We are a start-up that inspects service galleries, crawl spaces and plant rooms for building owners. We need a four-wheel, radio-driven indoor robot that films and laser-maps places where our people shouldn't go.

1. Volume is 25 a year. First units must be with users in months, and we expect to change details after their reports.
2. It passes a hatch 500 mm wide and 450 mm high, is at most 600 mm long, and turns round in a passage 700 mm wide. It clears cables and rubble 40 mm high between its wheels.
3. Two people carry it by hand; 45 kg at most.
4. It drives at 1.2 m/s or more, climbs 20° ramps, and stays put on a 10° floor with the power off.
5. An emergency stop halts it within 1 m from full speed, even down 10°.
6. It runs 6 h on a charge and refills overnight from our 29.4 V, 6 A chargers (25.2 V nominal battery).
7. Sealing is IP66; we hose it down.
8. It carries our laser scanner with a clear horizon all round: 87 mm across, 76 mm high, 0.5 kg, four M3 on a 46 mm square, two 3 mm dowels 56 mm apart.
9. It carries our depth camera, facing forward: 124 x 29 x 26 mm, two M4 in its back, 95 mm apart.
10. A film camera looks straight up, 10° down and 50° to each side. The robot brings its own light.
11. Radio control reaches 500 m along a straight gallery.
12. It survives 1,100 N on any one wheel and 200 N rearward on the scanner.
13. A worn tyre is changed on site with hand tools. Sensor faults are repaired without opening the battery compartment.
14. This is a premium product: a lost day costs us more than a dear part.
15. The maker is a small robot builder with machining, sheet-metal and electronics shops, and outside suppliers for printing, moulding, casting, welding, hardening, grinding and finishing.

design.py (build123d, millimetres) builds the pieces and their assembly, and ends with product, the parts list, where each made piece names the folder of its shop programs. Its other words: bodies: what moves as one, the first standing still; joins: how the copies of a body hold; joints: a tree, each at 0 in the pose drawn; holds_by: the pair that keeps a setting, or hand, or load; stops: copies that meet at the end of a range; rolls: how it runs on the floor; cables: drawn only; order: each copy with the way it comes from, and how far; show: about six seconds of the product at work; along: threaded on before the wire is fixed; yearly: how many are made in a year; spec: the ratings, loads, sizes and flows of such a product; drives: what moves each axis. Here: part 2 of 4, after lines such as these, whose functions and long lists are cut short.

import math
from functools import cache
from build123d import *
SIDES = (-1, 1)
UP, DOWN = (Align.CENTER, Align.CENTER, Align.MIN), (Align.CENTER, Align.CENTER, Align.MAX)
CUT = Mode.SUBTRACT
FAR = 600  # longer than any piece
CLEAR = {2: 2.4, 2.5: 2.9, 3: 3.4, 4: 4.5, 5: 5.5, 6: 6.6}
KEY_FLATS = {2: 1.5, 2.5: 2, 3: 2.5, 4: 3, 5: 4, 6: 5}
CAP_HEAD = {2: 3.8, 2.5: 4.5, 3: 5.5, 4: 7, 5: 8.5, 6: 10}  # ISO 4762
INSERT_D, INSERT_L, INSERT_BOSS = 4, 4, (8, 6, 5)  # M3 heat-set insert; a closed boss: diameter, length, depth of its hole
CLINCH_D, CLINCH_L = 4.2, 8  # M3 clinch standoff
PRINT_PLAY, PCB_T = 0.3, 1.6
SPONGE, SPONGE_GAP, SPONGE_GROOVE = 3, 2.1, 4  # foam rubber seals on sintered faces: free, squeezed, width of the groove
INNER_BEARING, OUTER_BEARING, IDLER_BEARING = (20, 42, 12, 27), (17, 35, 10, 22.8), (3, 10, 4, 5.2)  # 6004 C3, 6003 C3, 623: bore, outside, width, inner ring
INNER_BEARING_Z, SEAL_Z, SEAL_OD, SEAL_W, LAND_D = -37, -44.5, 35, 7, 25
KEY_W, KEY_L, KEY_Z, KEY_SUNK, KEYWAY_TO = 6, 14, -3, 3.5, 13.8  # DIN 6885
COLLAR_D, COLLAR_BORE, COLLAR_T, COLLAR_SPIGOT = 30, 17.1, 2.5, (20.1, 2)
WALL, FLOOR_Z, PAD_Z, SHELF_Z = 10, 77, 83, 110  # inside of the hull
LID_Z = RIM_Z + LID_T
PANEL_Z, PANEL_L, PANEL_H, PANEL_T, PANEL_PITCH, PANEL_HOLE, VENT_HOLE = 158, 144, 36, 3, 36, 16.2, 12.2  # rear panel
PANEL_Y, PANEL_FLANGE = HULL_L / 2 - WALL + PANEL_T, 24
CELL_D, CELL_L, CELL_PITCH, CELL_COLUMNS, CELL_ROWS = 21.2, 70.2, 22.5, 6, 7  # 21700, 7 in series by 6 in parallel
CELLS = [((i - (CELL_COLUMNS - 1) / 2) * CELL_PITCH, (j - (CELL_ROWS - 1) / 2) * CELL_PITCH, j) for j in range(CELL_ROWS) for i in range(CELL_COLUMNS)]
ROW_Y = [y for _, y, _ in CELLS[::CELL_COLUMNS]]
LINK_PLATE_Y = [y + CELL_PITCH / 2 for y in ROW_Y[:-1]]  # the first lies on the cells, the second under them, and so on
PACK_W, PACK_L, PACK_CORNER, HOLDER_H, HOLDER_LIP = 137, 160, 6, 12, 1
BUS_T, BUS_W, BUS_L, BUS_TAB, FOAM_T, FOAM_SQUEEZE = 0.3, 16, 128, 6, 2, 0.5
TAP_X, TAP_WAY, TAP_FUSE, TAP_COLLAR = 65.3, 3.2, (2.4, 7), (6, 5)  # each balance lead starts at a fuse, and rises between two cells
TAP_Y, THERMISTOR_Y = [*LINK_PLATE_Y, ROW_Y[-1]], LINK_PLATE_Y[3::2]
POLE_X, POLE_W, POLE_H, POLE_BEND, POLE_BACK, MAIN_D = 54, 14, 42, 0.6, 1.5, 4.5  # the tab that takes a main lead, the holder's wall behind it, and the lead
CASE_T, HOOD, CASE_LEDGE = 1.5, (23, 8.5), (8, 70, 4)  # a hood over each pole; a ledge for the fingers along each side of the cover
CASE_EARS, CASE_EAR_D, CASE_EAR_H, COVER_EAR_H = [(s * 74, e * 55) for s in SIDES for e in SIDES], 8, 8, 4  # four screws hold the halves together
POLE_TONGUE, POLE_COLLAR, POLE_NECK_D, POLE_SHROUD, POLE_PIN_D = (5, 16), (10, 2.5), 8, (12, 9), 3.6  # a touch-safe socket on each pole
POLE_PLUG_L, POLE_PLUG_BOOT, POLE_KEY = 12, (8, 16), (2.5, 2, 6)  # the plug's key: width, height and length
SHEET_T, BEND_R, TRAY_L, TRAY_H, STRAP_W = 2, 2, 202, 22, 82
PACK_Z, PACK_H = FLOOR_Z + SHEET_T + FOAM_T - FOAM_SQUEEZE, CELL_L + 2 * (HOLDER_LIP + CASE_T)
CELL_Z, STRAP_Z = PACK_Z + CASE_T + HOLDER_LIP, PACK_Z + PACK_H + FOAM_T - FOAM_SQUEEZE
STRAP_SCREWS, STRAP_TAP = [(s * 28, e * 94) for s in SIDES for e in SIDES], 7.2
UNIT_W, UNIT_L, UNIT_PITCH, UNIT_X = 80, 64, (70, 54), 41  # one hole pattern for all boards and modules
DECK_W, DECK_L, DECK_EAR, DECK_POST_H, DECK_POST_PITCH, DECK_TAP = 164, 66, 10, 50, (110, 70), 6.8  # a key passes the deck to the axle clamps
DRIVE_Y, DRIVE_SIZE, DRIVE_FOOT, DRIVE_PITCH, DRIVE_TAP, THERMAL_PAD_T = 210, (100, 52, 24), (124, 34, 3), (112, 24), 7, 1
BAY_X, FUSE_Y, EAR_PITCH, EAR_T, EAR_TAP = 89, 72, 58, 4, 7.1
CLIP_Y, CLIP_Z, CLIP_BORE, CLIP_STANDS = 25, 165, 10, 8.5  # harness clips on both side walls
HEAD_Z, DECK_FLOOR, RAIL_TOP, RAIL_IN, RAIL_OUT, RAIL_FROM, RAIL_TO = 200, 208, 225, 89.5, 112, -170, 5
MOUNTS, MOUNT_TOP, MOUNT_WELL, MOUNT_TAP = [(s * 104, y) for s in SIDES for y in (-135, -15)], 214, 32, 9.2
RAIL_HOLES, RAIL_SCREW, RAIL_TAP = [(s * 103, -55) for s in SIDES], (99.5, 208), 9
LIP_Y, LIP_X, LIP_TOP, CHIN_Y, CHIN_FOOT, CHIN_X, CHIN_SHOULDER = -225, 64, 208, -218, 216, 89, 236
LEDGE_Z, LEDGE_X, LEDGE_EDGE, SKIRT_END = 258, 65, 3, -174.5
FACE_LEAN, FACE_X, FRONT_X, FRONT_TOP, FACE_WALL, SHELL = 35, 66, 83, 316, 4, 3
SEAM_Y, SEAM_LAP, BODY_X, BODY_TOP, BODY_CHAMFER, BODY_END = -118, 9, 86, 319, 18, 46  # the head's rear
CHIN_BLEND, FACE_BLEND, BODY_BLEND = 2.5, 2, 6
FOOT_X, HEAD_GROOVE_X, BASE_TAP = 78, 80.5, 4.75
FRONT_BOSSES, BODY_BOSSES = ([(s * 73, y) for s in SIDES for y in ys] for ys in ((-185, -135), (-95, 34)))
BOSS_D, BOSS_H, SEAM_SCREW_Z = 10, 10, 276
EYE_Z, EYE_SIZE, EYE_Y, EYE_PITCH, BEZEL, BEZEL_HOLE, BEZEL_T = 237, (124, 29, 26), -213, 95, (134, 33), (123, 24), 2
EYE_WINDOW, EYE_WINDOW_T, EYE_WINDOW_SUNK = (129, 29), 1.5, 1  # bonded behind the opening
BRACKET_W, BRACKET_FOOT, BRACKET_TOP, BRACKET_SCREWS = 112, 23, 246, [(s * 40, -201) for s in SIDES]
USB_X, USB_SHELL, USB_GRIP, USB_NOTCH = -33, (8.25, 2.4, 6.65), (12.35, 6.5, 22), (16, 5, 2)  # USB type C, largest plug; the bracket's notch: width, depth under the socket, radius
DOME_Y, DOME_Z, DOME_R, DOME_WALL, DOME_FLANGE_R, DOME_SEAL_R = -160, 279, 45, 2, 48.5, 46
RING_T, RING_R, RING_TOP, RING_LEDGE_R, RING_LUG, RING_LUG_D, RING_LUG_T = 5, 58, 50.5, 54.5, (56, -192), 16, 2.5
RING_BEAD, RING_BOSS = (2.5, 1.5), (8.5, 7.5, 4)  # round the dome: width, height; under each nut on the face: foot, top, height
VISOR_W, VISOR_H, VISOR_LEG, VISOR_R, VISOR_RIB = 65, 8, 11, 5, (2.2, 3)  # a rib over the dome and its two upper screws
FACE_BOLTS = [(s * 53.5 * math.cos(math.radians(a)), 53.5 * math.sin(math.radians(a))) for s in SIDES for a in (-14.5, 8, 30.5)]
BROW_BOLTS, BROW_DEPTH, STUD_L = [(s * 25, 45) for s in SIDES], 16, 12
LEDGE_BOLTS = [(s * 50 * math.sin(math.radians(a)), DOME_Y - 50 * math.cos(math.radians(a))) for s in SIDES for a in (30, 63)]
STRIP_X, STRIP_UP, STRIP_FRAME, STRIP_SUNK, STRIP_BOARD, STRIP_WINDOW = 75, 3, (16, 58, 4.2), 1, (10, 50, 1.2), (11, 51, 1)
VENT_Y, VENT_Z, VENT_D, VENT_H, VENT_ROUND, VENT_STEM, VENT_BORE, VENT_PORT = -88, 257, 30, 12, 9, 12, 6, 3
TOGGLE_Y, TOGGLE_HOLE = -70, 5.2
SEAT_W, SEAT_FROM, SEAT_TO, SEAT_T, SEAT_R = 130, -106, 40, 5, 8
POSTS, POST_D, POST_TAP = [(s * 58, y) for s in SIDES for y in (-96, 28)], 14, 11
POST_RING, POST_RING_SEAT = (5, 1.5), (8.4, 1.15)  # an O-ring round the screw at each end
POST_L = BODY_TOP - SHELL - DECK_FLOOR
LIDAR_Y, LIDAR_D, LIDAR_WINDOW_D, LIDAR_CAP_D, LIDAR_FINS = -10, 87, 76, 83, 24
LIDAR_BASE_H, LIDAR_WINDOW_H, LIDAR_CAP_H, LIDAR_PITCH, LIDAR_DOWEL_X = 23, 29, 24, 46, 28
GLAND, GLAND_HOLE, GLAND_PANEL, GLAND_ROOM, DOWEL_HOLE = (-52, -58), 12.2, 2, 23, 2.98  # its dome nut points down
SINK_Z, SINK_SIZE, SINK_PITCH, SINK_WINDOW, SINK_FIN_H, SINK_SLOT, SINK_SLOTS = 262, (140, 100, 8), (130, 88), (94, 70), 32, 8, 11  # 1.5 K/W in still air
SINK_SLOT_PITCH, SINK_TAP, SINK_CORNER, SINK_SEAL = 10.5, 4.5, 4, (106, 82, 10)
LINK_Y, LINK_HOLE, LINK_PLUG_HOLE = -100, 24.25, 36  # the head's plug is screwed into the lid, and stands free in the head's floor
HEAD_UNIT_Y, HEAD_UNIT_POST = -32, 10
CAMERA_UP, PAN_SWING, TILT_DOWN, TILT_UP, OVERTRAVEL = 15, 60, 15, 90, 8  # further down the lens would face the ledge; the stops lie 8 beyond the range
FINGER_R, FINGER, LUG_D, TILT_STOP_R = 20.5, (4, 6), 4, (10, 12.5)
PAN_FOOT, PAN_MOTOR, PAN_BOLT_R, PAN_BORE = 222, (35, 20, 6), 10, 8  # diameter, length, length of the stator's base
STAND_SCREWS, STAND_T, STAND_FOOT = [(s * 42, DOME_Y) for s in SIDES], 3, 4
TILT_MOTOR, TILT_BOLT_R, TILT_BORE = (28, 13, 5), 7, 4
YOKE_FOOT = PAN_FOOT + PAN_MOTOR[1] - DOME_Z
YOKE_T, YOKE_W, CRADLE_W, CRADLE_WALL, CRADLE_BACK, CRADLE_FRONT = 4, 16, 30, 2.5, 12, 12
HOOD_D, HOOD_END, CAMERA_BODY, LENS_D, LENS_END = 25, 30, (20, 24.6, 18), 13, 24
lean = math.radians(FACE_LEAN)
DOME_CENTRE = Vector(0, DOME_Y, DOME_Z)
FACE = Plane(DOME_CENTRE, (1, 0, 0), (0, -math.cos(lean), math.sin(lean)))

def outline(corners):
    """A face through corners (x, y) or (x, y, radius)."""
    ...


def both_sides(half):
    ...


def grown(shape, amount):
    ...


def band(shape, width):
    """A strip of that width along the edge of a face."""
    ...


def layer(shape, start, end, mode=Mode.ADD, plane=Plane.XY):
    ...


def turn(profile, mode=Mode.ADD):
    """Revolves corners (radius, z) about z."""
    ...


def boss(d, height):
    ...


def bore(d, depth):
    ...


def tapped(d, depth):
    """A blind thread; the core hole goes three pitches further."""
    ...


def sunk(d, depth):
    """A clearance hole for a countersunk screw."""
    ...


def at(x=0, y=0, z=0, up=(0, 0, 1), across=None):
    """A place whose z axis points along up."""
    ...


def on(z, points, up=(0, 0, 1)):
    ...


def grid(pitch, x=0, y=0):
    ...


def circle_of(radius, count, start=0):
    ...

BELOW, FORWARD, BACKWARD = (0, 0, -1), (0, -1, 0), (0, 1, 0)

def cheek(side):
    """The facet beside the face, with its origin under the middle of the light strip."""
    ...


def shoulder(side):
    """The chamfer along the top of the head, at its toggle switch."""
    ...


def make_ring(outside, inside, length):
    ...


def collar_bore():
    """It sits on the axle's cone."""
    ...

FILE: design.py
def collar_outside():
    """Its spigot pushes the O-ring past the wall's lead-in, and keeps it there."""
    r, length = COLLAR_SPIGOT[0] / 2, COLLAR_SPIGOT[1]
    return [(r, -length), (r, 0), (COLLAR_D / 2, 0), (COLLAR_D / 2, COLLAR_T)]


def make_axle_collar():
    with BuildPart() as collar:
        turn([*collar_outside(), *collar_bore()])
    return collar.part


def make_inner_ring(bearing):
    return make_ring(bearing[3], bearing[0], bearing[2])


def make_outer_ring(bearing):
    return make_ring(bearing[1], bearing[3] + 0.4, bearing[2])


def make_shaft_seal():
    r, out, w = INNER_BEARING[0] / 2, SEAL_OD / 2, SEAL_W
    with BuildPart() as seal:
        turn([(r, 0.3), (r + 1.5, 0), (out - 0.5, 0), (out, 0.7), (out, w), (out - 2, w), (out - 2, 2), (r + 2.2, 2), (r + 2.5, w - 0.5), (r + 1.5, w - 0.5), (r, w - 2), (r + 1.4, 2), (r, 0.7)])
    return seal.part


def make_key():
    with BuildPart() as key:
        with BuildSketch():
            SlotOverall(KEY_L, KEY_W)
        extrude(amount=KEY_W)
    return key.part


# ---------------------------------------------------------------- battery, decks and bought units in the hull
def make_cell():
    """A plain can with a flat bottom, in its sleeve; an insulating ring lies on the shoulder round the button."""
    with BuildPart() as cell:
        boss(CELL_D, CELL_L - 0.3)
        boss(9, CELL_L)
    return cell.part


def bus_plan(rows, slots=True):
    """A plate that is laser-welded to one or two rows of cells, with a tab for its balance lead."""
    with BuildSketch() as plan:
        RectangleRounded(BUS_L, BUS_W + (rows - 1) * CELL_PITCH, 3)
        with Locations((BUS_L / 2, 0)):
            Rectangle(BUS_TAB, BUS_TAB)
        if slots:
            with GridLocations(CELL_PITCH, CELL_PITCH, CELL_COLUMNS, rows):
                SlotOverall(10, 1.5, mode=CUT)
    return plan.sketch


def make_cell_holder():
    """The terminals lie at z = 0. The cells stop on ribs below it, and the plates lie between the ribs, right on the terminals."""
    with BuildSketch() as beds:
        for rows, places in ((1, ROW_Y[:1]), (2, LINK_PLATE_Y[1::2])):
            with Locations(*[(0, y) for y in places]):
                add(grown(bus_plan(rows, False), PRINT_PLAY))
        with Locations((POLE_X, ROW_Y[0])):
            Rectangle(POLE_W + 2 * PRINT_PLAY, CELL_PITCH, align=(Align.CENTER, Align.MAX))
    with BuildPart() as holder:
        with BuildSketch(Plane.XY.offset(-HOLDER_LIP)):
            RectangleRounded(PACK_W, PACK_L, PACK_CORNER)
            with Locations(*[(s * TAP_X, y) for s in SIDES for y in LINK_PLATE_Y]):
                Circle(TAP_WAY / 2, mode=CUT)
        extrude(amount=HOLDER_LIP + HOLDER_H)
        with Locations(*[(x, y, HOLDER_H) for x, y, _ in CELLS]):
            bore(CELL_D + PRINT_PLAY, HOLDER_H)
        layer(beds.sketch, -HOLDER_LIP, 0, CUT)
        with Locations((POLE_X, -PACK_L / 2, HOLDER_H)):
            Box(POLE_W + 2, POLE_BACK, POLE_H - HOLDER_H, align=(Align.CENTER, Align.MIN, Align.MIN))
    return holder.part


def make_link_plate():
    with BuildPart() as plate:
        layer(bus_plan(2), 0, BUS_T)
    return plate.part


POLE_Y = PACK_L / 2 + ROW_Y[0] + POLE_BEND + BUS_T / 2
POLE_SOCKET_Y = POLE_Y - ROW_Y[0] + (BUS_T + POLE_TONGUE[0]) / 2
CASE_X, CASE_Y = PACK_W / 2 + PRINT_PLAY + CASE_T, PACK_L / 2 + PRINT_PLAY + CASE_T


def make_end_plate():
    pole = bent([(-BUS_W / 2, BUS_T / 2), (-POLE_Y, BUS_T / 2), (-POLE_Y, POLE_H)], BUS_T, POLE_BEND)
    with BuildPart() as plate:
        layer(bus_plan(1), 0, BUS_T)
        layer(pole, POLE_X - POLE_W / 2, POLE_X + POLE_W / 2, plane=Plane.YZ)
    return plate.part


def pack_half(ear_h):
    """Half of the pack's insulating case; the two halves grip the poles' sockets where they leave the hoods."""
    seam = PACK_H / 2
    with BuildSketch() as room:
        add(grown(RectangleRounded(PACK_W, PACK_L, PACK_CORNER), PRINT_PLAY))
        with Locations((CASE_X - CASE_T, 0)):
            Rectangle(HOOD[0], 2 * (CASE_Y - CASE_T + HOOD[1]), align=(Align.MAX, Align.CENTER))
    with BuildSketch() as ears:
        for x, y in CASE_EARS:
            SlotCenterPoint((0.9 * x, y), (x, y), CASE_EAR_D)
    with BuildPart() as half:
        layer(grown(room.sketch, CASE_T), 0, seam)
        layer(ears.sketch, seam - ear_h, seam)
        layer(room.sketch, CASE_T, PACK_H, CUT)
        with Locations(*[at(CASE_X, e * POLE_SOCKET_Y, seam, (1, 0, 0)) for e in SIDES]):
            bore(POLE_NECK_D, CASE_T)
    return half.part


def make_pack_case():
    with BuildPart() as case:
        add(pack_half(CASE_EAR_H))
        with Locations(*on(PACK_H / 2, CASE_EARS)):
            bore(INSERT_D, INSERT_L)
            bore(CLEAR[3], CASE_EAR_H)
    return case.part


def make_pack_cover():
    """The upper half, lying on its back, with a collar for each balance lead and thermistor, and two ledges to carry the pack by."""
    reach, length, thickness = CASE_LEDGE
    with BuildPart() as cover:
        add(pack_half(COVER_EAR_H))
        for side in SIDES:
            ledge = [(CASE_X - 1, -length / 2), (CASE_X + reach, -length / 2, 5), (CASE_X + reach, length / 2, 5), (CASE_X - 1, length / 2)]
            layer(outline([(side * x, side * y, *radius) for x, y, *radius in ledge]), 0, thickness)
        with Locations(*CASE_EARS):
            Hole(CLEAR[3] / 2)
        with Locations(*[(TAP_X, -y) for y in TAP_Y], *[(-TAP_X, -y) for y in THERMISTOR_Y]):
            boss(TAP_COLLAR[0], -TAP_COLLAR[1])
            Hole(TAP_WAY / 2)
    return cover.part


def make_pole_socket():
    """The case's outside lies at z = 0; the square tongue is soldered to the pole's tab."""
    (tongue, tongue_l), (collar, collar_l), (shroud, shroud_l) = POLE_TONGUE, POLE_COLLAR, POLE_SHROUD
    with BuildPart() as socket:
        boss(shroud, shroud_l)
        boss(POLE_NECK_D, -CASE_T)
        with Locations((0, 0, -CASE_T)):
            boss(collar, -collar_l)
            Box(tongue, tongue, collar_l + tongue_l, align=DOWN)
        with Locations((0, 0, shroud_l)):
            bore(POLE_PIN_D, shroud_l - 1)
        with Locations((0, (shroud - POLE_KEY[1]) / 2, shroud_l)):
            Box(*POLE_KEY, align=DOWN, mode=CUT)
    return socket.part


def make_pole_plug():
    """A right-angle plug; its lead leaves along y, and a key in a slot of the socket keeps it so."""
    with BuildPart() as plug:
        boss(POLE_SHROUD[0], POLE_PLUG_L)
        chamfer(plug.edges().group_by(Axis.Z)[-1], 1)
        boss(POLE_PIN_D, 2 - POLE_SHROUD[1])
        with Locations((0, (POLE_SHROUD[0] - POLE_KEY[1]) / 2)):
            Box(*POLE_KEY, align=DOWN)
        with Locations(at(z=POLE_PLUG_L / 2, up=BACKWARD)):
            boss(*POLE_PLUG_BOOT)
    return plug.part


def make_battery_pad():
    with BuildPart() as pad:
        with BuildSketch():
            RectangleRounded(STRAP_W, PACK_L - 4, 6)
        extrude(amount=FOAM_T)
    return pad.part


def bent(middle, thickness=SHEET_T, radius=BEND_R):
    """The section of a bent sheet, from the corners of its middle line."""
    with BuildSketch() as section:
        with BuildLine():
            FilletPolyline(*middle, radius=radius + thickness / 2)
        trace(line_width=thickness)
    return section.sketch


TRAY_X, STRAP_Y = CASE_X + PRINT_PLAY + SHEET_T / 2, CASE_Y + PRINT_PLAY + SHEET_T / 2
STRAP_H = STRAP_Z - FLOOR_Z - SHEET_T


def make_battery_tray():
    with BuildPart() as tray:
        layer(bent([(-TRAY_X, TRAY_H), (-TRAY_X, SHEET_T / 2), (TRAY_X, SHEET_T / 2), (TRAY_X, TRAY_H)]), -TRAY_L / 2, TRAY_L / 2, plane=Plane.XZ)
        with Locations(*STRAP_SCREWS):
            Hole(CLEAR[5] / 2)
    return tray.part


def make_battery_strap():
    half = [(TRAY_L / 2, SHEET_T / 2), (STRAP_Y, SHEET_T / 2), (STRAP_Y, STRAP_H + SHEET_T / 2)]
    with BuildPart() as strap:
        layer(bent(both_sides(half)), -STRAP_W / 2, STRAP_W / 2, plane=Plane.YZ)
        with Locations(*STRAP_SCREWS):
            Hole(CLEAR[5] / 2)
        with Locations(*on(STRAP_H + SHEET_T, grid(UNIT_PITCH))):
            bore(CLINCH_D, SHEET_T)
    return strap.part


DECK_STANDOFFS = [p for s in SIDES for p in grid(UNIT_PITCH, s * UNIT_X)]


def deck_plan():
    with BuildSketch() as plan:
        RectangleRounded(DECK_W, DECK_L, 5)
        with GridLocations(DECK_POST_PITCH[0], 0, 2, 1):
            SlotCenterToCenter(DECK_POST_PITCH[1], DECK_EAR, rotation=90)
        with Locations(*grid(DECK_POST_PITCH)):
            Circle(CLEAR[3] / 2, mode=CUT)
        with Locations(*DECK_STANDOFFS):
            Circle(CLINCH_D / 2, mode=CUT)
        with GridLocations(2 * UNIT_X, 0, 2, 1):
            RectangleRounded(50, 30, 6, mode=CUT)
    return plan.sketch


def make_deck():
    with BuildPart() as deck:
        layer(deck_plan(), 0, SHEET_T)
    return deck.part


def make_unit_board():
    with BuildPart() as board:
        with BuildSketch():
            RectangleRounded(UNIT_W, UNIT_L, 3)
            with Locations(*grid(UNIT_PITCH)):
                Circle(1.6, mode=CUT)
        extrude(amount=PCB_T)
    return board.part


make_power_board = make_controller_board = make_unit_board


def make_module(blocks, base=PCB_T):
    """A bought board on the common hole pattern; blocks are its cans, sinks and sockets (x, y, width, length, height)."""
    with BuildPart() as module:
        with BuildSketch():
            RectangleRounded(UNIT_W, UNIT_L, 3)
            with Locations(*grid(UNIT_PITCH)):
                Circle(1.6, mode=CUT)
        extrude(amount=base)
        for x, y, *size in blocks:
            with Locations((x, y, base)):
                Box(*size, align=UP)
    return module.part


RADIO = [(0, -2, 58, 46, 14), (-15, 26, 7, 10, 8), (15, 26, 7, 10, 8), (-34, 0, 10, 16, 9)]
SWITCH = [(0, -4, 16, 16, 3), *[(x, -25, 12, 12, 7) for x in (-21, -7, 7, 21)], (34, 0, 10, 16, 9), (0, 18, 44, 10, 6)]
BMS = [(0, 0, 54, 36, 6), (34, 0, 9, 30, 6), (-6, -26, 12, 10, 7), (-6, 26, 12, 10, 7), (20, -26, 12, 10, 7), (-34, 0, 10, 20, 7)]  # switches, taps, two outputs, minus pole, signals
GIMBAL_DRIVER = [(0, 0, 14, 14, 2), *[(x, -25, 13, 9, 7) for x in (-20, 0, 20)], (0, 25, 30, 9, 7), (-22, 4, 10, 10, 3), (22, 4, 10, 10, 3)]
COMPUTER_BASE = 4
COMPUTER = [(0, 0, 58, 56, 14), (-34, 0, 10, 36, 11), (34, 0, 10, 36, 11)]


def make_motor_drive():
    w, length, h = DRIVE_SIZE
    with BuildPart() as drive:
        Box(*DRIVE_FOOT, align=UP)
        Box(*DRIVE_SIZE, align=UP)
        with Locations((0, 0, h)), GridLocations(8, 0, 11, 1):
            Box(5, length, 4, align=DOWN, mode=CUT)
        with Locations((0, length / 2, 8)), GridLocations(30, 0, 3, 1):
            Box(24, 6, 10)  # sockets: left motor; supply, CAN and torque-off; right motor
        with Locations(*grid(DRIVE_PITCH)):
            Hole(CLEAR[3] / 2)
    return drive.part


def make_thermal_pad():
    with BuildPart() as pad:
        with BuildSketch():
            Rectangle(*DRIVE_FOOT[:2])
            Rectangle(*DRIVE_SIZE[:2])
            with Locations(*grid(DRIVE_PITCH)):
                Circle(2, mode=CUT)
        extrude(amount=THERMAL_PAD_T)
    return pad.part


CONTACTOR, FUSE_HOLDER, SHUNT, STUD_Y, STUD_H = (28, 44, 44), (22, 46, 20), (28, 48, 30), 12, 7
STUDS, SHUNT_STUDS = [(0, s * STUD_Y) for s in SIDES], [(s * 7, -17) for s in SIDES]
CUT_OUT_Y, CUT_OUT_BODY, CUT_OUT_FLANGE, CUT_OUT_PITCH, CUT_OUT_TABS, CUT_OUT_TAP = 7, (15, 11), (32, 17, 0.7), 24, (12, 20), 7  # tabs: apart, height
CUT_OUT_SCREWS = [(0, CUT_OUT_Y + s * CUT_OUT_PITCH / 2) for s in SIDES]


def make_eared_unit(size, studs=STUDS):
    """The contactor, a fuse holder or the shunt regulator: a case with two ears and two terminal studs."""
    with BuildPart() as unit:
        with BuildSketch():
            SlotOverall(EAR_PITCH + 12, 14, rotation=90)
            with GridLocations(0, EAR_PITCH, 1, 2):
                Circle(CLEAR[4] / 2, mode=CUT)
        extrude(amount=EAR_T)
        with BuildSketch():
            RectangleRounded(*size[:2], 4)
        extrude(amount=size[2])
        with Locations(*on(size[2], studs)):
            boss(10, 3)
            boss(5, STUD_H)
    return unit.part


def make_shunt_regulator():
    with BuildPart() as shunt:
        add(make_eared_unit(SHUNT, SHUNT_STUDS))
        with Locations(*on(SHUNT[2], CUT_OUT_SCREWS)):
            bore(3, CUT_OUT_TAP)
    return shunt.part


def make_cut_out():
    """A bimetal disc in a can, with its reset button between the two tabs."""
    with BuildPart() as cut_out:
        with BuildSketch():
            SlotOverall(*CUT_OUT_FLANGE[:2], rotation=90)
            with GridLocations(0, CUT_OUT_PITCH, 1, 2):
                Circle(CLEAR[3] / 2, mode=CUT)
        extrude(amount=CUT_OUT_FLANGE[2])
        boss(*CUT_OUT_BODY)
        boss(3, CUT_OUT_BODY[1] + 4)
        with GridLocations(CUT_OUT_TABS[0], 0, 2, 1):
            Box(0.8, 6.3, CUT_OUT_TABS[1], align=UP)
    return cut_out.part


def make_desiccant():
    with BuildPart() as pack:
        Box(20, 30, 14, align=UP)
        fillet(pack.edges().group_by(Axis.Z)[-1], 3)
    return pack.part


def make_harness_clip():
    with BuildPart() as clip:
        Box(20, 20, 2, align=UP)
        with Locations(at(z=CLIP_STANDS, up=(1, 0, 0))):
            Cylinder(CLIP_STANDS - 1.5, 8)
            Hole(CLIP_BORE / 2)
    return clip.part


STOP_RISE, STOP_TRAVEL, STOP_THREAD = 27, 4, 9.5


def make_stop_body():
    with BuildPart() as body:
        boss(PANEL_FLANGE, 5)
        boss(16, -STOP_THREAD)
        with Locations((0, 0, 5)):
            bore(13.4, STOP_TRAVEL + 1)
    return body.part


def make_stop_head():
    with BuildPart() as head:
        turn([(0, STOP_TRAVEL), (6.55, STOP_TRAVEL), (6.55, STOP_RISE - 14), (15, STOP_RISE - 14, 1.5), (15, STOP_RISE, 7), (0, STOP_RISE)])
    return head.part


def make_stop_contacts():
    with BuildPart() as contacts:
        with Locations((0, 0, -STOP_THREAD)):
            Box(20, 20, 6, align=DOWN)
            with GridLocations(8.8, 0, 2, 1):
                Box(8.5, 17.8, 18.5, align=DOWN)
            with GridLocations(8.8, 13.4, 2, 2):
                Box(2.8, 0.5, 24.5, align=DOWN)
    return contacts.part


def make_panel_part(flange_d, flange_h, thread, length, mouth=0):
    """A switch, socket or vent with a flange in front of the panel and a threaded barrel behind."""
    with BuildPart() as part:
        boss(flange_d, flange_h)
        chamfer(part.edges().group_by(Axis.Z)[-1], 0.6)
        boss(thread, -length)
        if mouth:
            with Locations((0, 0, flange_h)):
                bore(mouth, 9)
            with Locations((0, 0, flange_h - 9)):
                boss(0.7 * mouth, 8.5)
    return part.part


SOCKET_FLANGE_H, CAP_THREAD = 4, 6


def make_socket_cap():
    with BuildPart() as cap:
        boss(17, 6)
        chamfer(cap.edges().group_by(Axis.Z)[-1], 1)
        boss(12, -CAP_THREAD)
        bore(9, CAP_THREAD)
    return cap.part


def make_antenna():
    with BuildPart() as antenna:
        turn([(0, -16), (4, -16), (4, 0), (8, 0), (8, 5), (6, 7), (6, 22), (4.5, 26), (4, 72, 3), (0, 72)])
    return antenna.part


LINK_FLANGE, LINK_L, PLUG_D, PLUG_THREAD, PLUG_NUT, PLUG_H = (32, 2.5), 18, 20, 6, (26, 10), 24


def make_link_socket():
    with BuildPart() as socket:
        boss(*LINK_FLANGE)
        boss(24, -LINK_L)
        with Locations((0, 0, LINK_FLANGE[1])):
            bore(PLUG_D, PLUG_THREAD + 2)
    return socket.part


def make_link_plug():
    with BuildPart() as plug:
        boss(*PLUG_NUT)
        chamfer(plug.edges().group_by(Axis.Z)[-1], 1)
        boss(PLUG_D, PLUG_H)
        boss(PLUG_D, -PLUG_THREAD)
    return plug.part


NECK_SEAL = (56, 42, 8)


def make_neck_seal():
    return make_ring(*NECK_SEAL)


def make_mount():
    h = MOUNT_TOP - LID_Z
    with BuildPart() as mount:
        turn([(0, -8), (2.5, -8), (2.5, 0), (15, 0), (15, 1.5), (12.5, 1.5), (12.3, 12, 10), (7, h), (0, h)])
        with Locations((0, 0, h)):
            bore(5, 10)
    return mount.part


# ---------------------------------------------------------------- head
def nose_corners(inset):
    """The two corners of the chin's plan on the right."""
    shift = inset * math.tan(math.radians(22.5))
    return [(LIP_X - shift, LIP_Y + inset), (CHIN_X - inset, LIP_Y + CHIN_X - LIP_X + shift)]


def head_footprint(x, radius):
    """The plan of both shells, set in until its half width is x."""
    return outline(both_sides([(*c, radius) for c in (*nose_corners(CHIN_X - x), (x, BODY_END - BODY_X + x))]))


def head_base_plan():
    nose = nose_corners(SHELL + PRINT_PLAY)
    return outline(both_sides([*nose, (nose[1][0], RAIL_FROM, 4), (RAIL_OUT, RAIL_FROM), (RAIL_OUT, RAIL_TO), (BODY_X, RAIL_TO, 4), (BODY_X, BODY_END, 3)]))


def head_seal_path():
    return head_footprint(HEAD_GROOVE_X, 4)


HEAD_UNIT_SCREWS = grid(UNIT_PITCH, 0, HEAD_UNIT_Y)
BASE_THREADS = [*BRACKET_SCREWS, *STAND_SCREWS, *HEAD_UNIT_SCREWS]


def make_head_base():
    floor = DECK_FLOOR - HEAD_Z
    with BuildPart() as base:
        layer(head_base_plan(), HEAD_Z, RAIL_TOP)
        with Locations((0, 0, DECK_FLOOR)):
            Box(2 * RAIL_IN, FAR, RAIL_TOP, align=UP, mode=CUT)
        layer(band(head_seal_path(), SPONGE_GROOVE), DECK_FLOOR - SPONGE_GAP, DECK_FLOOR, CUT)
        with Locations(*on(HEAD_Z, MOUNTS, BELOW)):
            bore(MOUNT_WELL, MOUNT_TOP - HEAD_Z)
        with Locations(*on(RAIL_TOP, MOUNTS)):
            sunk(5, RAIL_TOP - MOUNT_TOP)
        with Locations(*on(RAIL_TOP, RAIL_HOLES)):
            tapped(5, RAIL_TAP)
        with Locations(*[at(s * RAIL_SCREW[0], RAIL_FROM, RAIL_SCREW[1], FORWARD) for s in SIDES]):
            tapped(4, RAIL_TAP)
        with Locations(*on(HEAD_Z, FRONT_BOSSES + BODY_BOSSES, BELOW)):
            bore(CLEAR[3], floor)
        with Locations(*on(HEAD_Z, POSTS, BELOW)):
            sunk(4, floor)
        with Locations(*on(DECK_FLOOR, BASE_THREADS)):
            tapped(3, BASE_TAP)
        with Locations((0, LINK_Y, DECK_FLOOR)):
            bore(LINK_PLUG_HOLE, floor)
    return base.part


def arch(x, top, corner, bottom, inset=0, blend=()):
    """The head's section: upright sides, chamfers and a flat top."""
    leg = corner - inset * (2 - math.sqrt(2))
    return outline(both_sides([(x - inset, bottom), (x - inset, top - inset - leg, *blend), (x - inset - leg, top - inset, *blend)]))


def front_arch(inset=0, bottom=DECK_FLOOR):
    return arch(FRONT_X, FRONT_TOP, FRONT_X - FACE_X, bottom, inset)


ACROSS = Plane.XZ  # its normal points to the nose: an offset of d lies at y = -d


def chin_body(hollow):
    """The housing of the depth camera, or the room in it."""
    wall, front = (SHELL, FACE_WALL) if hollow else (0, 0)
    bottom, top = DECK_FLOOR + SHELL if hollow else HEAD_Z, LEDGE_Z - front
    if hollow:
        side = [(CHIN_Y + front, bottom), (0, bottom), (0, top), (CHIN_Y + front, top)]
    else:
        side = [(LIP_Y, bottom), (0, bottom), (0, top), (CHIN_Y + LEDGE_EDGE, top), (CHIN_Y, top - LEDGE_EDGE), (CHIN_Y, CHIN_FOOT), (LIP_Y, LIP_TOP)]
    with BuildPart() as chin:
        layer(outline(both_sides([*nose_corners(wall), (CHIN_X - wall, SEAM_Y - wall)])), bottom, top)
        layer(outline(side), -CHIN_X, CHIN_X, Mode.INTERSECT, Plane.YZ)
        layer(outline(both_sides([(CHIN_X - wall, bottom), (CHIN_X - wall, CHIN_SHOULDER - wall / 2), (LEDGE_X, top)])), 0, FAR, Mode.INTERSECT, ACROSS)
        if not hollow:
            shoulders = [f for f in chin.faces() if abs(f.normal_at().X) > 0.1 and f.normal_at().Z > 0.1]
            fillet([e for f in shoulders for e in f.edges() if e.center().Y < SEAM_Y - 1 and e.center().Z < LEDGE_Z - 0.1], CHIN_BLEND)
    return chin.part


def face_body(hollow):
    """The leaning face with its two cheeks, or the room behind it."""
    wall, front = (SHELL, FACE_WALL) if hollow else (0, 0)
    with BuildPart() as face:
        layer(front_arch(wall, DECK_FLOOR + wall), -SEAM_Y - SEAM_LAP - wall, -RING_LUG[1], plane=ACROSS)
        split(bisect_by=FACE.offset(-front), keep=Keep.BOTTOM)
        for side in SIDES:
            split(bisect_by=cheek(side).offset(-wall), keep=Keep.BOTTOM)
        if not hollow:
            fillet(face.faces().sort_by(Axis.Z)[-1].edges().sort_by(Axis.Y)[0], FACE_BLEND)
    return face.part


def visor_plan(inset=0):
    x, top = VISOR_W / 2 - inset, RING_TOP - inset
    return outline(both_sides([(x, RING_TOP - VISOR_LEG), (x, top, VISOR_R - inset)]))


def ring_face_plan():
    with BuildSketch() as plan:
        Circle(RING_R)
        with Locations((0, RING_TOP - VISOR_H)):
            Rectangle(FAR, FAR, align=(Align.CENTER, Align.MIN), mode=CUT)
        add(visor_plan())
    return plan.sketch


def stadium(width, height):
    with BuildSketch() as plan:
        SlotOverall(width, height)
    return plan.sketch


EYE = Plane(at(0, CHIN_Y, EYE_Z, FORWARD))
RING_LUGS = [(s * RING_LUG[0], RING_LUG[1]) for s in SIDES]
FACE_STUDS, BROW_SCREWS = ([FACE.location * Pos(x, y) for x, y in bolts] for bolts in (FACE_BOLTS, BROW_BOLTS))
LEDGE_STUDS = on(LEDGE_Z, LEDGE_BOLTS)
DOME_INSERTS = [*FACE_STUDS, *BROW_SCREWS, *LEDGE_STUDS]
SEAM_SCREW_Y = SEAM_Y + SEAM_LAP / 2


def shell_feet(bosses, flank):
    """Opens the floor inside the sealing flange, and stands the screw bosses on it, each with a web to the flank."""
    layer(head_footprint(FOOT_X, 2), HEAD_Z, DECK_FLOOR + SHELL, CUT)
    for x, y in bosses:
        with Locations((x, y, DECK_FLOOR)):
            Box(flank - 1 - abs(x), BOSS_D - 2, BOSS_H, align=(Align.MIN if x > 0 else Align.MAX, Align.CENTER, Align.MIN))
    with Locations(*on(DECK_FLOOR, bosses)):
        boss(BOSS_D, BOSS_H)
        bore(INSERT_D, -INSERT_L)
        bore(CLEAR[3], 2 - BOSS_H)

def make_front_shell():
    with BuildPart() as brow:  # carries the top of the dome ring
        layer(ring_face_plan(), -BROW_DEPTH, 0, plane=FACE)
        with Locations((0, SEAM_Y - SHELL, FRONT_TOP - 1)):
            Box(FAR, FAR, FAR, align=(Align.CENTER, Align.MAX, Align.MIN), mode=Mode.INTERSECT)
    groove = dome_band(SPONGE + 2 * PRINT_PLAY, -SPONGE_GAP, 0.5)
    with BuildPart() as shell:
        add([chin_body(False), face_body(False)])
        add(brow.part)
        add([chin_body(True), face_body(True)], mode=CUT)
        layer(outline(both_sides([*nose_corners(SHELL), (CHIN_X - SHELL, SKIRT_END), (RAIL_OUT, SKIRT_END), (RAIL_OUT, 0)])), HEAD_Z, DECK_FLOOR, CUT)
        shell_feet(FRONT_BOSSES, CHIN_X)
        with Locations(*DOME_INSERTS, *on(LEDGE_Z, RING_LUGS)):  # closed bosses, so that no hole passes the dome's seal
            with Locations((0, 0, -FACE_WALL / 2)):
                boss(INSERT_BOSS[0], FACE_WALL / 2 - INSERT_BOSS[1])
            bore(INSERT_D, INSERT_L)
            bore(CLEAR[3], INSERT_BOSS[2])
        with Locations(DOME_CENTRE):
            add(groove, mode=CUT)
            Sphere(DOME_R - DOME_WALL - 0.5, rotation=(0, 90, 0), mode=CUT)
        layer(stadium(*[v + 2 * PRINT_PLAY for v in BEZEL]), -BEZEL_T, 0, CUT, EYE)
        layer(stadium(*BEZEL_HOLE), -FACE_WALL, 0, CUT, EYE)
        layer(stadium(*[v + 2 * PRINT_PLAY for v in EYE_WINDOW]), -FACE_WALL - EYE_WINDOW_T, EYE_WINDOW_SUNK - FACE_WALL, CUT, EYE)
        for side in SIDES:
            with BuildSketch(cheek(side)):
                RectangleRounded(STRIP_FRAME[0] + PRINT_PLAY, STRIP_FRAME[1] + PRINT_PLAY, 2)
            extrude(amount=-STRIP_SUNK, mode=CUT)
            with Locations(cheek(side)):
                bore(7, SHELL + 1)  # for the strip's leads
            with Locations(at(side * FRONT_X, SEAM_SCREW_Y, SEAM_SCREW_Z, (side, 0, 0))):
                boss(SEAM_LAP - 1, -7)
                bore(INSERT_D, INSERT_L)
                bore(CLEAR[3], 6)
    return shell.part


SINK = Plane(at(0, BODY_END, SINK_Z, BACKWARD))


def make_body_shell():
    rib = SEAM_Y + SEAM_LAP + SPONGE_GAP
    with BuildPart() as shell:
        layer(arch(BODY_X, BODY_TOP, BODY_CHAMFER, DECK_FLOOR, blend=[BODY_BLEND]), -BODY_END, -SEAM_Y, plane=ACROSS)
        chamfer([e for e in shell.edges().group_by(Axis.Y)[-1] if e.center().Z > DECK_FLOOR + 1], 2)
        layer(arch(BODY_X, BODY_TOP, BODY_CHAMFER, DECK_FLOOR + SHELL, SHELL), SHELL - BODY_END, -rib - SHELL, CUT, ACROSS)
        layer(front_arch(-PRINT_PLAY), -rib, -SEAM_Y, CUT, ACROSS)
        layer(front_arch(SHELL + 1, DECK_FLOOR + SHELL), -rib - SHELL, -rib, CUT, ACROSS)
        with Locations(*on(DECK_FLOOR, [(x, y) for x, y in BODY_BOSSES if y > 0])):  # the rear bosses are tied to the rear wall too
            Box(BOSS_D, BOSS_D, BOSS_H + 2, align=(Align.CENTER, Align.MIN, Align.MIN))
        shell_feet(BODY_BOSSES, BODY_X)
        with Locations(SINK):
            with Locations(*grid(SINK_PITCH)):
                boss(BOSS_D, -8)
                bore(INSERT_D, INSERT_L)
                bore(CLEAR[3], 6.5)
        with BuildSketch(SINK):
            RectangleRounded(*SINK_WINDOW, 4)
        extrude(amount=-SHELL, mode=CUT)
        with Locations(*on(BODY_TOP, POSTS)):
            bore(CLEAR[4], SHELL)
        with Locations((*GLAND, BODY_TOP)):
            bore(GLAND_HOLE, SHELL)
            bore(GLAND_ROOM, SHELL - GLAND_PANEL)
        for side in SIDES:
            with Locations(at(side * BODY_X, SEAM_SCREW_Y, SEAM_SCREW_Z, (side, 0, 0))):
                bore(CLEAR[3], SHELL)
            with Locations(at(side * BODY_X, VENT_Y, VENT_Z, (side, 0, 0))):
                bore(VENT_HOLE, SHELL)
            with Locations(shoulder(side)):
                bore(TOGGLE_HOLE, SHELL)
    return shell.part


def seam_gasket_plan():
    return front_arch() - front_arch(SHELL + 1, HEAD_Z)


def make_seam_gasket():
    with BuildPart() as gasket:
        layer(seam_gasket_plan(), 0, SPONGE)
    return gasket.part


def dome_layer(start, end):
    """A skin between two heights over both the face and the ledge; z = 0 at the dome's centre."""
    def corner(lift):
        z = LEDGE_Z - DOME_Z + lift
        y = (z * math.sin(lean) - lift) / math.cos(lean)
        return [(-2 * DOME_R, z), (y, z), (y + 2 * DOME_R * math.tan(lean), z + 2 * DOME_R)]
    with BuildPart() as skin:
        layer(outline([*corner(start), *reversed(corner(end))]), -2 * DOME_R, 2 * DOME_R, plane=Plane.YZ)
    return skin.part


def ball_in(radius, start, end):
    with BuildPart() as ball:
        Sphere(radius, rotation=(0, 90, 0))
        add(dome_layer(start, end), mode=Mode.INTERSECT)
    return ball.part


def make_dome():
    with BuildPart() as dome:
        add(ball_in(DOME_R, 0, 2 * DOME_R))
        add(ball_in(DOME_FLANGE_R, 0, DOME_WALL))
        Sphere(DOME_R - DOME_WALL, rotation=(0, 90, 0), mode=CUT)
    return dome.part


def dome_band(width, start, end):
    """A band under the dome's flange."""
    with BuildPart() as strip:
        add(ball_in(DOME_SEAL_R + width / 2, start, end))
        Sphere(DOME_SEAL_R - width / 2, rotation=(0, 90, 0), mode=CUT)
    return strip.part


def make_dome_gasket():
    return dome_band(SPONGE, -SPONGE_GAP, SPONGE - SPONGE_GAP)


def make_dome_ring():
    face, ledge = Plane((0, 0, 0), FACE.x_dir, FACE.z_dir), LEDGE_Z - DOME_Z
    lugs = [(x, y - DOME_Y) for x, y in RING_LUGS]
    bead = ball_in(DOME_R + PRINT_PLAY + RING_BEAD[0], RING_T - 1, RING_T + RING_BEAD[1])
    with BuildPart() as ring:
        layer(ring_face_plan(), 0, RING_T, plane=face)
        with Locations((0, 0, ledge)):
            boss(2 * RING_LEDGE_R, RING_T)
        with BuildSketch(Plane.XY.offset(ledge)):
            for x, y in lugs:
                SlotCenterPoint((0.9 * x, 0.9 * y), (x, y), RING_LUG_D)
        extrude(amount=RING_LUG_T)
        add(dome_layer(0, RING_T), mode=Mode.INTERSECT)
        add(bead)
        layer(visor_plan() - visor_plan(VISOR_RIB[0]), RING_T, RING_T + VISOR_RIB[1], plane=face)
        with Locations(face.offset(RING_T)), Locations(*FACE_BOLTS):
            Cone(RING_BOSS[0] / 2, RING_BOSS[1] / 2, RING_BOSS[2], align=UP)
        Sphere(DOME_R + PRINT_PLAY, rotation=(0, 90, 0), mode=CUT)
        add(ball_in(DOME_FLANGE_R + PRINT_PLAY, -1, DOME_WALL), mode=CUT)
        with Locations(face), Locations(*FACE_BOLTS, *BROW_BOLTS):
            bore(CLEAR[3], -RING_T - RING_BOSS[2])
        with Locations(*on(ledge, [(x, y - DOME_Y) for x, y in LEDGE_BOLTS])):
            bore(CLEAR[3], -RING_T)
        with Locations(*on(ledge + RING_LUG_T, lugs)):
            sunk(3, RING_LUG_T)
    return ring.part


def make_bezel():
    with BuildPart() as bezel:
        layer(stadium(*BEZEL) - stadium(*BEZEL_HOLE), 0, BEZEL_T + 0.5)
        chamfer(bezel.faces().sort_by(Axis.Z)[-1].inner_wires()[0].edges(), 1.5)
    return bezel.part


def make_eye_window():
    with BuildPart() as window:
        layer(stadium(*EYE_WINDOW), 0, EYE_WINDOW_T)
    return window.part


def make_depth_camera():
    with BuildPart() as camera:
        layer(stadium(*EYE_SIZE[:2]), -EYE_SIZE[2], 0)
        with BuildSketch(), Locations((-4.5, 0)):  # a sunk frame round the two middle lenses
            RectangleRounded(19, 13, 3)
        extrude(amount=-0.4, mode=CUT)
        for x, d in ((-EYE_PITCH / 2, 11), (-9.5, 6), (0, 8), (24.5, 13), (EYE_PITCH / 2, 11)):  # imagers, projector and colour camera
            with Locations((x, 0)):
                bore(d, 0.8)
                bore(d / 2, 1.6)
        with Locations(*on(-EYE_SIZE[2], [(s * EYE_PITCH / 2, 0) for s in SIDES], BELOW)):
            bore(4, 5.5)
        layer(Pos(USB_X, 0) * stadium(USB_SHELL[0] + 0.1, USB_SHELL[1] + 0.1), -EYE_SIZE[2], USB_SHELL[2] - EYE_SIZE[2], CUT)
    return camera.part


def make_usb_plug():
    with BuildPart() as plug:
        layer(stadium(*USB_GRIP[:2]), -USB_GRIP[2], 0)
        layer(stadium(*USB_SHELL[:2]), 0, USB_SHELL[2])
    return plug.part


BRACKET_Y = EYE_Y + EYE_SIZE[2]


def make_camera_bracket():
    with BuildPart() as bracket:
        layer(bent([(-BRACKET_FOOT, SHEET_T / 2), (SHEET_T / 2, SHEET_T / 2), (SHEET_T / 2, BRACKET_TOP - DECK_FLOOR)]), -BRACKET_W / 2, BRACKET_W / 2, plane=Plane.YZ)
        with Locations(*[(x, y - BRACKET_Y) for x, y in BRACKET_SCREWS]):
            Hole(CLEAR[3] / 2)
        with Locations(*[at(s * EYE_PITCH / 2, 0, EYE_Z - DECK_FLOOR, FORWARD) for s in SIDES]):
            bore(CLEAR[4], SHEET_T)
        with BuildSketch(Plane(at(USB_X, 0, EYE_Z - DECK_FLOOR - USB_NOTCH[1], FORWARD))):
            RectangleRounded(USB_NOTCH[0], FAR, USB_NOTCH[2], align=(Align.CENTER, Align.MIN))
        extrude(amount=-SHEET_T, mode=CUT)
    return bracket.part


def make_strip_frame():
    w, length, h = STRIP_FRAME
    with BuildPart() as frame:
        with BuildSketch():
            RectangleRounded(w, length, 2)
            Rectangle(STRIP_BOARD[0] - 1.2, STRIP_BOARD[1] - 1.2, mode=CUT)
        extrude(amount=h)
        chamfer(frame.faces().sort_by(Axis.Z)[-1].outer_wire().edges(), 0.8)
        Box(STRIP_BOARD[0] + PRINT_PLAY, STRIP_BOARD[1] + PRINT_PLAY, STRIP_BOARD[2], align=UP, mode=CUT)
        with Locations((0, 0, h)):
            Box(STRIP_WINDOW[0] + PRINT_PLAY, STRIP_WINDOW[1] + PRINT_PLAY, STRIP_WINDOW[2], align=DOWN, mode=CUT)
    return frame.part


def make_plate(width, length, thickness):
    with BuildPart() as plate:
        with BuildSketch():
            RectangleRounded(width, length, 1)
        extrude(amount=thickness)
    return plate.part


def make_strip_window():
    return make_plate(*STRIP_WINDOW)


def make_strip_board():
    return make_plate(*STRIP_BOARD)


VENT_RELIEF, VENT_RELIEF_D, VENT_DEEP, VENT_PORT_Z = 2.5, 9.8, 6, 3


def vent_stem():
    return [(5, -VENT_STEM), (6, 1 - VENT_STEM), (6, -VENT_RELIEF), (VENT_RELIEF_D / 2, -VENT_RELIEF), (VENT_RELIEF_D / 2, 0), (VENT_D / 2, 0)]


def make_vent_cap():
    with BuildPart() as cap:
        turn([(0, -VENT_STEM), *vent_stem(), (VENT_D / 2, VENT_H, VENT_ROUND), (0, VENT_H)])
        with Locations((0, 0, -VENT_STEM)):
            bore(VENT_BORE, -VENT_STEM - VENT_DEEP)  # the air's way
        with Locations(at(0, 0, VENT_PORT_Z, (1, 0, 0))):
            bore(VENT_PORT, -VENT_D)
    return cap.part


def make_toggle():
    with BuildPart() as toggle:
        with Locations((0, 0, -SHELL)):
            Box(8, 6, 9, align=DOWN)
            boss(5, SHELL + 3)
        with Locations((0, 0, 2)), Locations(Rotation(-6, 0, 0)):
            Cone(0.9, 1.3, 9, align=UP)
    return toggle.part


LIDAR_SCREWS, LIDAR_DOWELS = grid((LIDAR_PITCH, LIDAR_PITCH), 0, LIDAR_Y), [(s * LIDAR_DOWEL_X, LIDAR_Y) for s in SIDES]


def seat_plan():
    """With a notch for the gland's locknut, so that the seat lifts off past the lead."""
    with BuildSketch() as plan:
        add(outline(both_sides([(SEAT_W / 2, SEAT_FROM, SEAT_R), (SEAT_W / 2, SEAT_TO, SEAT_R)])))
        SlotCenterPoint((-SEAT_W / 2, GLAND[1]), GLAND, GLAND_ROOM, mode=CUT)
    return plan.sketch


def make_lidar_seat():
    with BuildPart() as seat:
        layer(seat_plan(), 0, SEAT_T)
        with Locations(*on(0, LIDAR_SCREWS, BELOW)):
            sunk(3, SEAT_T)
        with Locations(*on(SEAT_T, POSTS)):
            sunk(4, SEAT_T)
        with Locations(*LIDAR_DOWELS):
            Hole(DOWEL_HOLE / 2)
    return seat.part


def make_post():
    with BuildPart() as post:
        boss(POST_D, POST_L)
        chamfer(post.edges().filter_by(GeomType.CIRCLE), 0.5)
        with Locations(at(z=POST_L), at(up=BELOW)):
            bore(*POST_RING_SEAT)
            tapped(4, POST_TAP)
    return post.part


GLAND_FLATS, GLAND_H, GLAND_HEX, GLAND_THREAD, GLAND_NECK, GLAND_NUT = 15, 21, 5, 7, 6.2, (18, 5)


def make_gland_body():
    with BuildPart() as body:
        with Locations((0, 0, 1)):
            add(make_nut(12, GLAND_FLATS, GLAND_HEX - 1))
        turn([(3.9, -GLAND_THREAD), (6, -GLAND_THREAD), (6, 1.5), (GLAND_NECK, 1.5), (GLAND_NECK, 13.9), (4.9, 13.9), (4.9, GLAND_HEX), (3.9, GLAND_HEX)])
    return body.part


def make_gland_seal():
    """The grip on the lead, and the ring under the hexagon."""
    with BuildPart() as seal:
        turn([(3.5, GLAND_HEX), (4.85, GLAND_HEX), (4.85, 14.7), (4.1, 19.5), (3.5, 19.5)])
        turn([(6.1, 0), (GLAND_FLATS / 2, 0), (GLAND_FLATS / 2, 1), (6.1, 1)])
    return seal.part


def make_gland_dome_nut():
    low, r = GLAND_HEX + 1, GLAND_NECK + 0.05
    with BuildPart() as nut:
        with Locations((0, 0, low)):
            add(make_nut(2 * r, GLAND_FLATS, 7.4))
        turn([(r, low), (7.2, low), (7.2, 18, 5), (4.7, GLAND_H), (4.2, GLAND_H), (4.2, 19.5), (4.9, 14.8), (r, 14.1)])
    return nut.part


def make_gland_locknut():
    flats, height = GLAND_NUT
    with BuildPart() as nut:
        with Locations((0, 0, -GLAND_PANEL)):
            boss(1.156 * flats, -height)
        chamfer(nut.edges().group_by(Axis.Z)[0], 0.05 * flats)
        with Locations((0, 0, -GLAND_PANEL - height)):
            add(make_nut(12.1, flats, height), mode=Mode.INTERSECT)
    return nut.part


LIDAR_SOCKET, LIDAR_SOCKET_Z, LIDAR_ROOM, LIDAR_FIN_BLEND = 135, 12, 68, 18
LIDAR_MOUTH, LIDAR_PLUG, LIDAR_BOOT = LIDAR_WINDOW_D / 2 + 7.5, (10, 12), (8.5, 16)  # the lead's right-angle plug and its boot: diameter, length


def make_lidar_base():
    core = LIDAR_WINDOW_D / 2 + 0.5
    fin = outline([(core - 1, 2), (LIDAR_D / 2, 2), (LIDAR_D / 2 - 0.5, LIDAR_BASE_H / 2 + 2, LIDAR_FIN_BLEND), (core + 0.5, LIDAR_BASE_H - 1), (core - 1, LIDAR_BASE_H - 1)])
    with BuildPart() as base:
        boss(LIDAR_D, 2.5)
        boss(2 * core, LIDAR_BASE_H)
        for angle in (360 * (k + 0.5) / LIDAR_FINS for k in range(LIDAR_FINS)):
            if abs(angle - 270) > 15 and abs(angle - LIDAR_SOCKET) > 10:  # bare at the label and at the socket
                layer(fin, -1.2, 1.2, plane=Plane.XZ.rotated((0, 0, angle)))
        with Locations(Rotation(0, 0, LIDAR_SOCKET) * at(core - 1, 0, LIDAR_SOCKET_Z, (1, 0, 0))):
            boss(11, LIDAR_MOUTH - core + 1)
        with Locations(*on(0, [(x, y - LIDAR_Y) for x, y in LIDAR_SCREWS], BELOW)):
            bore(3, 6)
        with Locations(*on(0, [(x, y - LIDAR_Y) for x, y in LIDAR_DOWELS], BELOW)):
            bore(3.05, 5)
        with Locations((0, 0, LIDAR_BASE_H)):
            bore(12.1, 10)
    return base.part


def make_lidar_plug():
    """Its lead leaves along x."""
    with BuildPart() as plug:
        boss(*LIDAR_PLUG)
        fillet(plug.edges().group_by(Axis.Z)[-1], 1.5)
        with Locations(at(z=LIDAR_PLUG[1] / 2, up=(1, 0, 0))):
            boss(*LIDAR_BOOT)
    return plug.part


def make_lidar_rotor():
    with BuildPart() as rotor:
        boss(12, -10)
        boss(12, 1)
        with Locations((0, 0, 1)):
            boss(LIDAR_ROOM - 4, LIDAR_WINDOW_H - 2)
        with Locations(*[at(s * 13, -LIDAR_ROOM / 2, LIDAR_WINDOW_H / 2, FORWARD) for s in SIDES]):
            bore(20, 12)
    return rotor.part


def make_lidar_cap():
    with BuildPart() as cap:
        boss(LIDAR_WINDOW_D + 1, 13)
        with BuildSketch(Plane.XY.offset(3)):
            with PolarLocations(LIDAR_CAP_D / 2 - 11, LIDAR_FINS, 180 / LIDAR_FINS):
                Rectangle(22, 2.2)
        extrude(amount=LIDAR_CAP_H - 3)
    return cap.part


def sink_seal_path():
    return outline(both_sides([(SINK_SEAL[0] / 2, e * SINK_SEAL[1] / 2, SINK_SEAL[2]) for e in SIDES]))


def make_heat_sink():
    with BuildPart() as sink:
        with BuildSketch():
            RectangleRounded(*SINK_SIZE[:2], SINK_CORNER)
            with Locations(*grid(SINK_PITCH)):
                Circle(CLEAR[3] / 2, mode=CUT)
        extrude(amount=SINK_SIZE[2])
        with BuildSketch(Plane.XY.offset(SINK_SIZE[2])):
            with GridLocations(SINK_SLOT_PITCH, 0, SINK_SLOTS + 1, 1):
                Rectangle(SINK_SLOT_PITCH - SINK_SLOT, SINK_SIZE[1])
        extrude(amount=SINK_FIN_H)
        layer(band(sink_seal_path(), SPONGE_GROOVE), 0, SPONGE_GAP, CUT)
        with Locations(*on(0, grid(UNIT_PITCH), BELOW)):
            tapped(3, SINK_TAP)
    return sink.part


# ---------------------------------------------------------------- gimbal
PAN_BOLTS, TILT_BOLTS = circle_of(PAN_BOLT_R, 4, 45), circle_of(TILT_BOLT_R, 4, 45)
ARM_X, IDLER_X = CRADLE_W / 2 + TILT_MOTOR[1], -CRADLE_W / 2 - 1.5  # inner faces of the yoke
IDLER_T, IDLER_SEAT = IDLER_BEARING[2] + 1.5, IDLER_BEARING[1] + 0.03
CAMERA_SCREWS = [(s * 6, 0) for s in SIDES]


def make_gimbal_stator(motor, bolts, thread, way):
    d, length, foot = motor
    with BuildPart() as stator:
        boss(d, foot)
        boss(way + 4, length - 4)
        Hole(way / 2)
        with Locations(*bolts):
            bore(thread, 0.5 - foot)
    return stator.part


def make_gimbal_rotor(motor, bolts, thread, way):
    d, length, foot = motor
    with BuildPart() as rotor:
        turn([(way / 2 + 2.05, foot + 0.4), (d / 2, foot + 0.4), (d / 2, length - 1), (d / 2 - 1, length), (way / 2, length), (way / 2, length - 4), (way / 2 + 2.05, length - 4)])
        with Locations(*on(length, bolts)):
            bore(thread, 5)
    return rotor.part


def make_gimbal_stand():
    h, half = PAN_FOOT - DECK_FLOOR, PAN_MOTOR[0] / 2
    section = [(STAND_SCREWS[1][0] + 6, 0), (STAND_SCREWS[1][0] + 6, STAND_FOOT), (half + STAND_T, STAND_FOOT, 1.5), (half + STAND_T, h, 3)]
    stop = PAN_SWING + OVERTRAVEL + math.degrees(math.asin((FINGER[1] + LUG_D) / 2 / FINGER_R))
    with BuildPart() as stand:
        layer(outline(both_sides(section)), -half, half, plane=Plane.XZ)
        layer(outline(both_sides([(half, 0), (half, h - STAND_T, 2)])), -half, half, CUT, Plane.XZ)
        with Locations((0, 0, h)):
            boss(2 * FINGER_R + LUG_D + 1, -STAND_T)
        with Locations(*on(h, [circle_of(FINGER_R, 1, 180 + s * stop)[0] for s in SIDES])):  # the yoke's finger meets these
            boss(LUG_D, 6)
        Hole(PAN_BORE / 2 + 1)
        with Locations(*PAN_BOLTS):
            Hole(CLEAR[2.5] / 2)
        with Locations(*[(x, 0) for x, _ in STAND_SCREWS]):
            Hole(CLEAR[3] / 2)
    return stand.part


def make_yoke():
    """Origin at the dome's centre. The motor's arm leans out above the depth camera."""
    foot, top = YOKE_FOOT, YOKE_FOOT + YOKE_T
    outer = [(IDLER_X - IDLER_T, 0), (IDLER_X - IDLER_T, foot, 5), (19, foot), (22, foot + 11), (ARM_X + YOKE_T, foot + 20), (ARM_X + YOKE_T, 0)]
    inner = [(ARM_X, 0), (ARM_X, foot + 21.5), (18, foot + 13), (15.5, top), (IDLER_X, top, 2), (IDLER_X, 0)]
    with BuildPart() as yoke:
        layer(outline(outer + inner), -YOKE_W / 2, YOKE_W / 2, plane=Plane.XZ)
        with Locations((-FINGER_R, 0, top + 2)):
            Box(*FINGER, PAN_MOTOR[1] + YOKE_T + 0.5, align=DOWN)
        with Locations((0, 0, foot)):
            boss(PAN_MOTOR[0] - 7, YOKE_T)
            bore(PAN_BORE + 1, -YOKE_T)
            with Locations(*PAN_BOLTS):
                bore(CLEAR[2.5], -YOKE_T)
        with Locations(at(ARM_X, up=(1, 0, 0))):
            boss(TILT_MOTOR[0] - 4, YOKE_T)
            bore(TILT_BORE + 1, -YOKE_T)
            with Locations(*TILT_BOLTS):
                bore(CLEAR[2], -YOKE_T)
        with Locations(at(IDLER_X - IDLER_T, up=(-1, 0, 0))):
            boss(YOKE_W + 2, -IDLER_T)
            bore(IDLER_SEAT, IDLER_BEARING[2])
            bore(IDLER_BEARING[1] - 2.5, IDLER_T)
    return yoke.part


def make_cradle():
    """The lens looks along z; x is the tilt axis."""
    room = CRADLE_W - 2 * CRADLE_WALL
    rings = [c for k in range(4) for c in ((HOOD_D / 2 - 2 - 1.3 * k, HOOD_END - 1.3 * k), (HOOD_D / 2 - 2 - 1.3 * k, HOOD_END - 1.3 * (k + 1)))]
    free = 180 - math.degrees(math.asin(YOKE_W / 2 / TILT_STOP_R[0])) - OVERTRAVEL
    rib = outline([(IDLER_X - 3, TILT_STOP_R[0]), (-room / 2, TILT_STOP_R[0]), (-room / 2, TILT_STOP_R[1]), (IDLER_X - 3, TILT_STOP_R[1])])
    with BuildPart() as cradle:
        with BuildSketch(Plane.XY.offset(-CRADLE_BACK)):
            RectangleRounded(CRADLE_W, CRADLE_W, 4)
        extrude(amount=CRADLE_BACK + CRADLE_FRONT + 6)
        fillet(cradle.edges().group_by(Axis.Z)[-1], 3.5)
        revolve(rib.rotate(Axis.X, TILT_UP - free), Axis.X, 2 * free - TILT_UP - TILT_DOWN)  # its ends meet the yoke's arm
        with Locations((0, 0, CRADLE_FRONT)):
            Box(room, room, FAR, align=DOWN, mode=CUT)
        turn([(LENS_D / 2 - 0.8, CRADLE_FRONT), (HOOD_D / 2, CRADLE_FRONT), (HOOD_D / 2, HOOD_END, 1), *rings, (LENS_D / 2 - 0.8, rings[-1][1])])
        with Locations((0, 0, LENS_END)):
            bore(LENS_D + PRINT_PLAY, LENS_END)
        with Locations(at(CRADLE_W / 2, up=(1, 0, 0))):
            bore(TILT_BORE, CRADLE_WALL)
            with Locations(*TILT_BOLTS):
                bore(CLEAR[2], CRADLE_WALL)
        with Locations(at(-CRADLE_W / 2, up=(-1, 0, 0))):
            bore(IDLER_BEARING[0] + PRINT_PLAY, CRADLE_WALL)  # the adhesive lines the pin up with the motor
            with Locations(*TILT_BOLTS):
                bore(4.5, CRADLE_WALL)  # the motor's screws and their driver pass here
        with Locations(*[at(x, CRADLE_W / 2, z, BACKWARD) for x, z in CAMERA_SCREWS]):
            bore(CLEAR[2], CRADLE_WALL)
    return cradle.part


CAMERA_TOP = CRADLE_W / 2 - CRADLE_WALL


def make_camera():
    w, h, length = CAMERA_BODY
    with BuildPart() as camera:
        with Locations((0, CAMERA_TOP - h / 2, CRADLE_FRONT)):
            Box(w, h, length, align=DOWN)
        turn([(0, 0), (LENS_D / 2, 0), (LENS_D / 2, LENS_END), (LENS_D / 2 - 1.5, LENS_END), (LENS_D / 2 - 2, LENS_END - 1), (0, LENS_END)])
        with Locations(*[at(x, CAMERA_TOP, z, BACKWARD) for x, z in CAMERA_SCREWS]):
            bore(2, 4.5)
    return camera.part


# ---------------------------------------------------------------- standard parts
def socket(flats, top, depth):
    with BuildSketch() as hexagon:
        RegularPolygon(flats / 2, 6, major_radius=False)
    layer(hexagon.sketch, top - depth, top, CUT)


def make_cap_screw(d, length):
    with BuildPart() as screw:
        turn([(0, -length), (d / 2, -length), (d / 2, 0), (CAP_HEAD[d] / 2, 0), (CAP_HEAD[d] / 2, 0.9 * d), (CAP_HEAD[d] / 2 - 0.1 * d, d), (0, d)])
        socket(KEY_FLATS[d], d, 0.55 * d)
    return screw.part


def make_button_screw(d, length):
    with BuildPart() as screw:
        turn([(0, -length), (d / 2, -length), (d / 2, 0), (0.95 * d, 0), (0.95 * d, 0.1 * d), (0.72 * d, 0.38 * d), (0.42 * d, 0.55 * d), (0, 0.55 * d)])
        socket(KEY_FLATS[d - 1 if d > 3 else 2.5], 0.55 * d, 0.35 * d)
    return screw.part
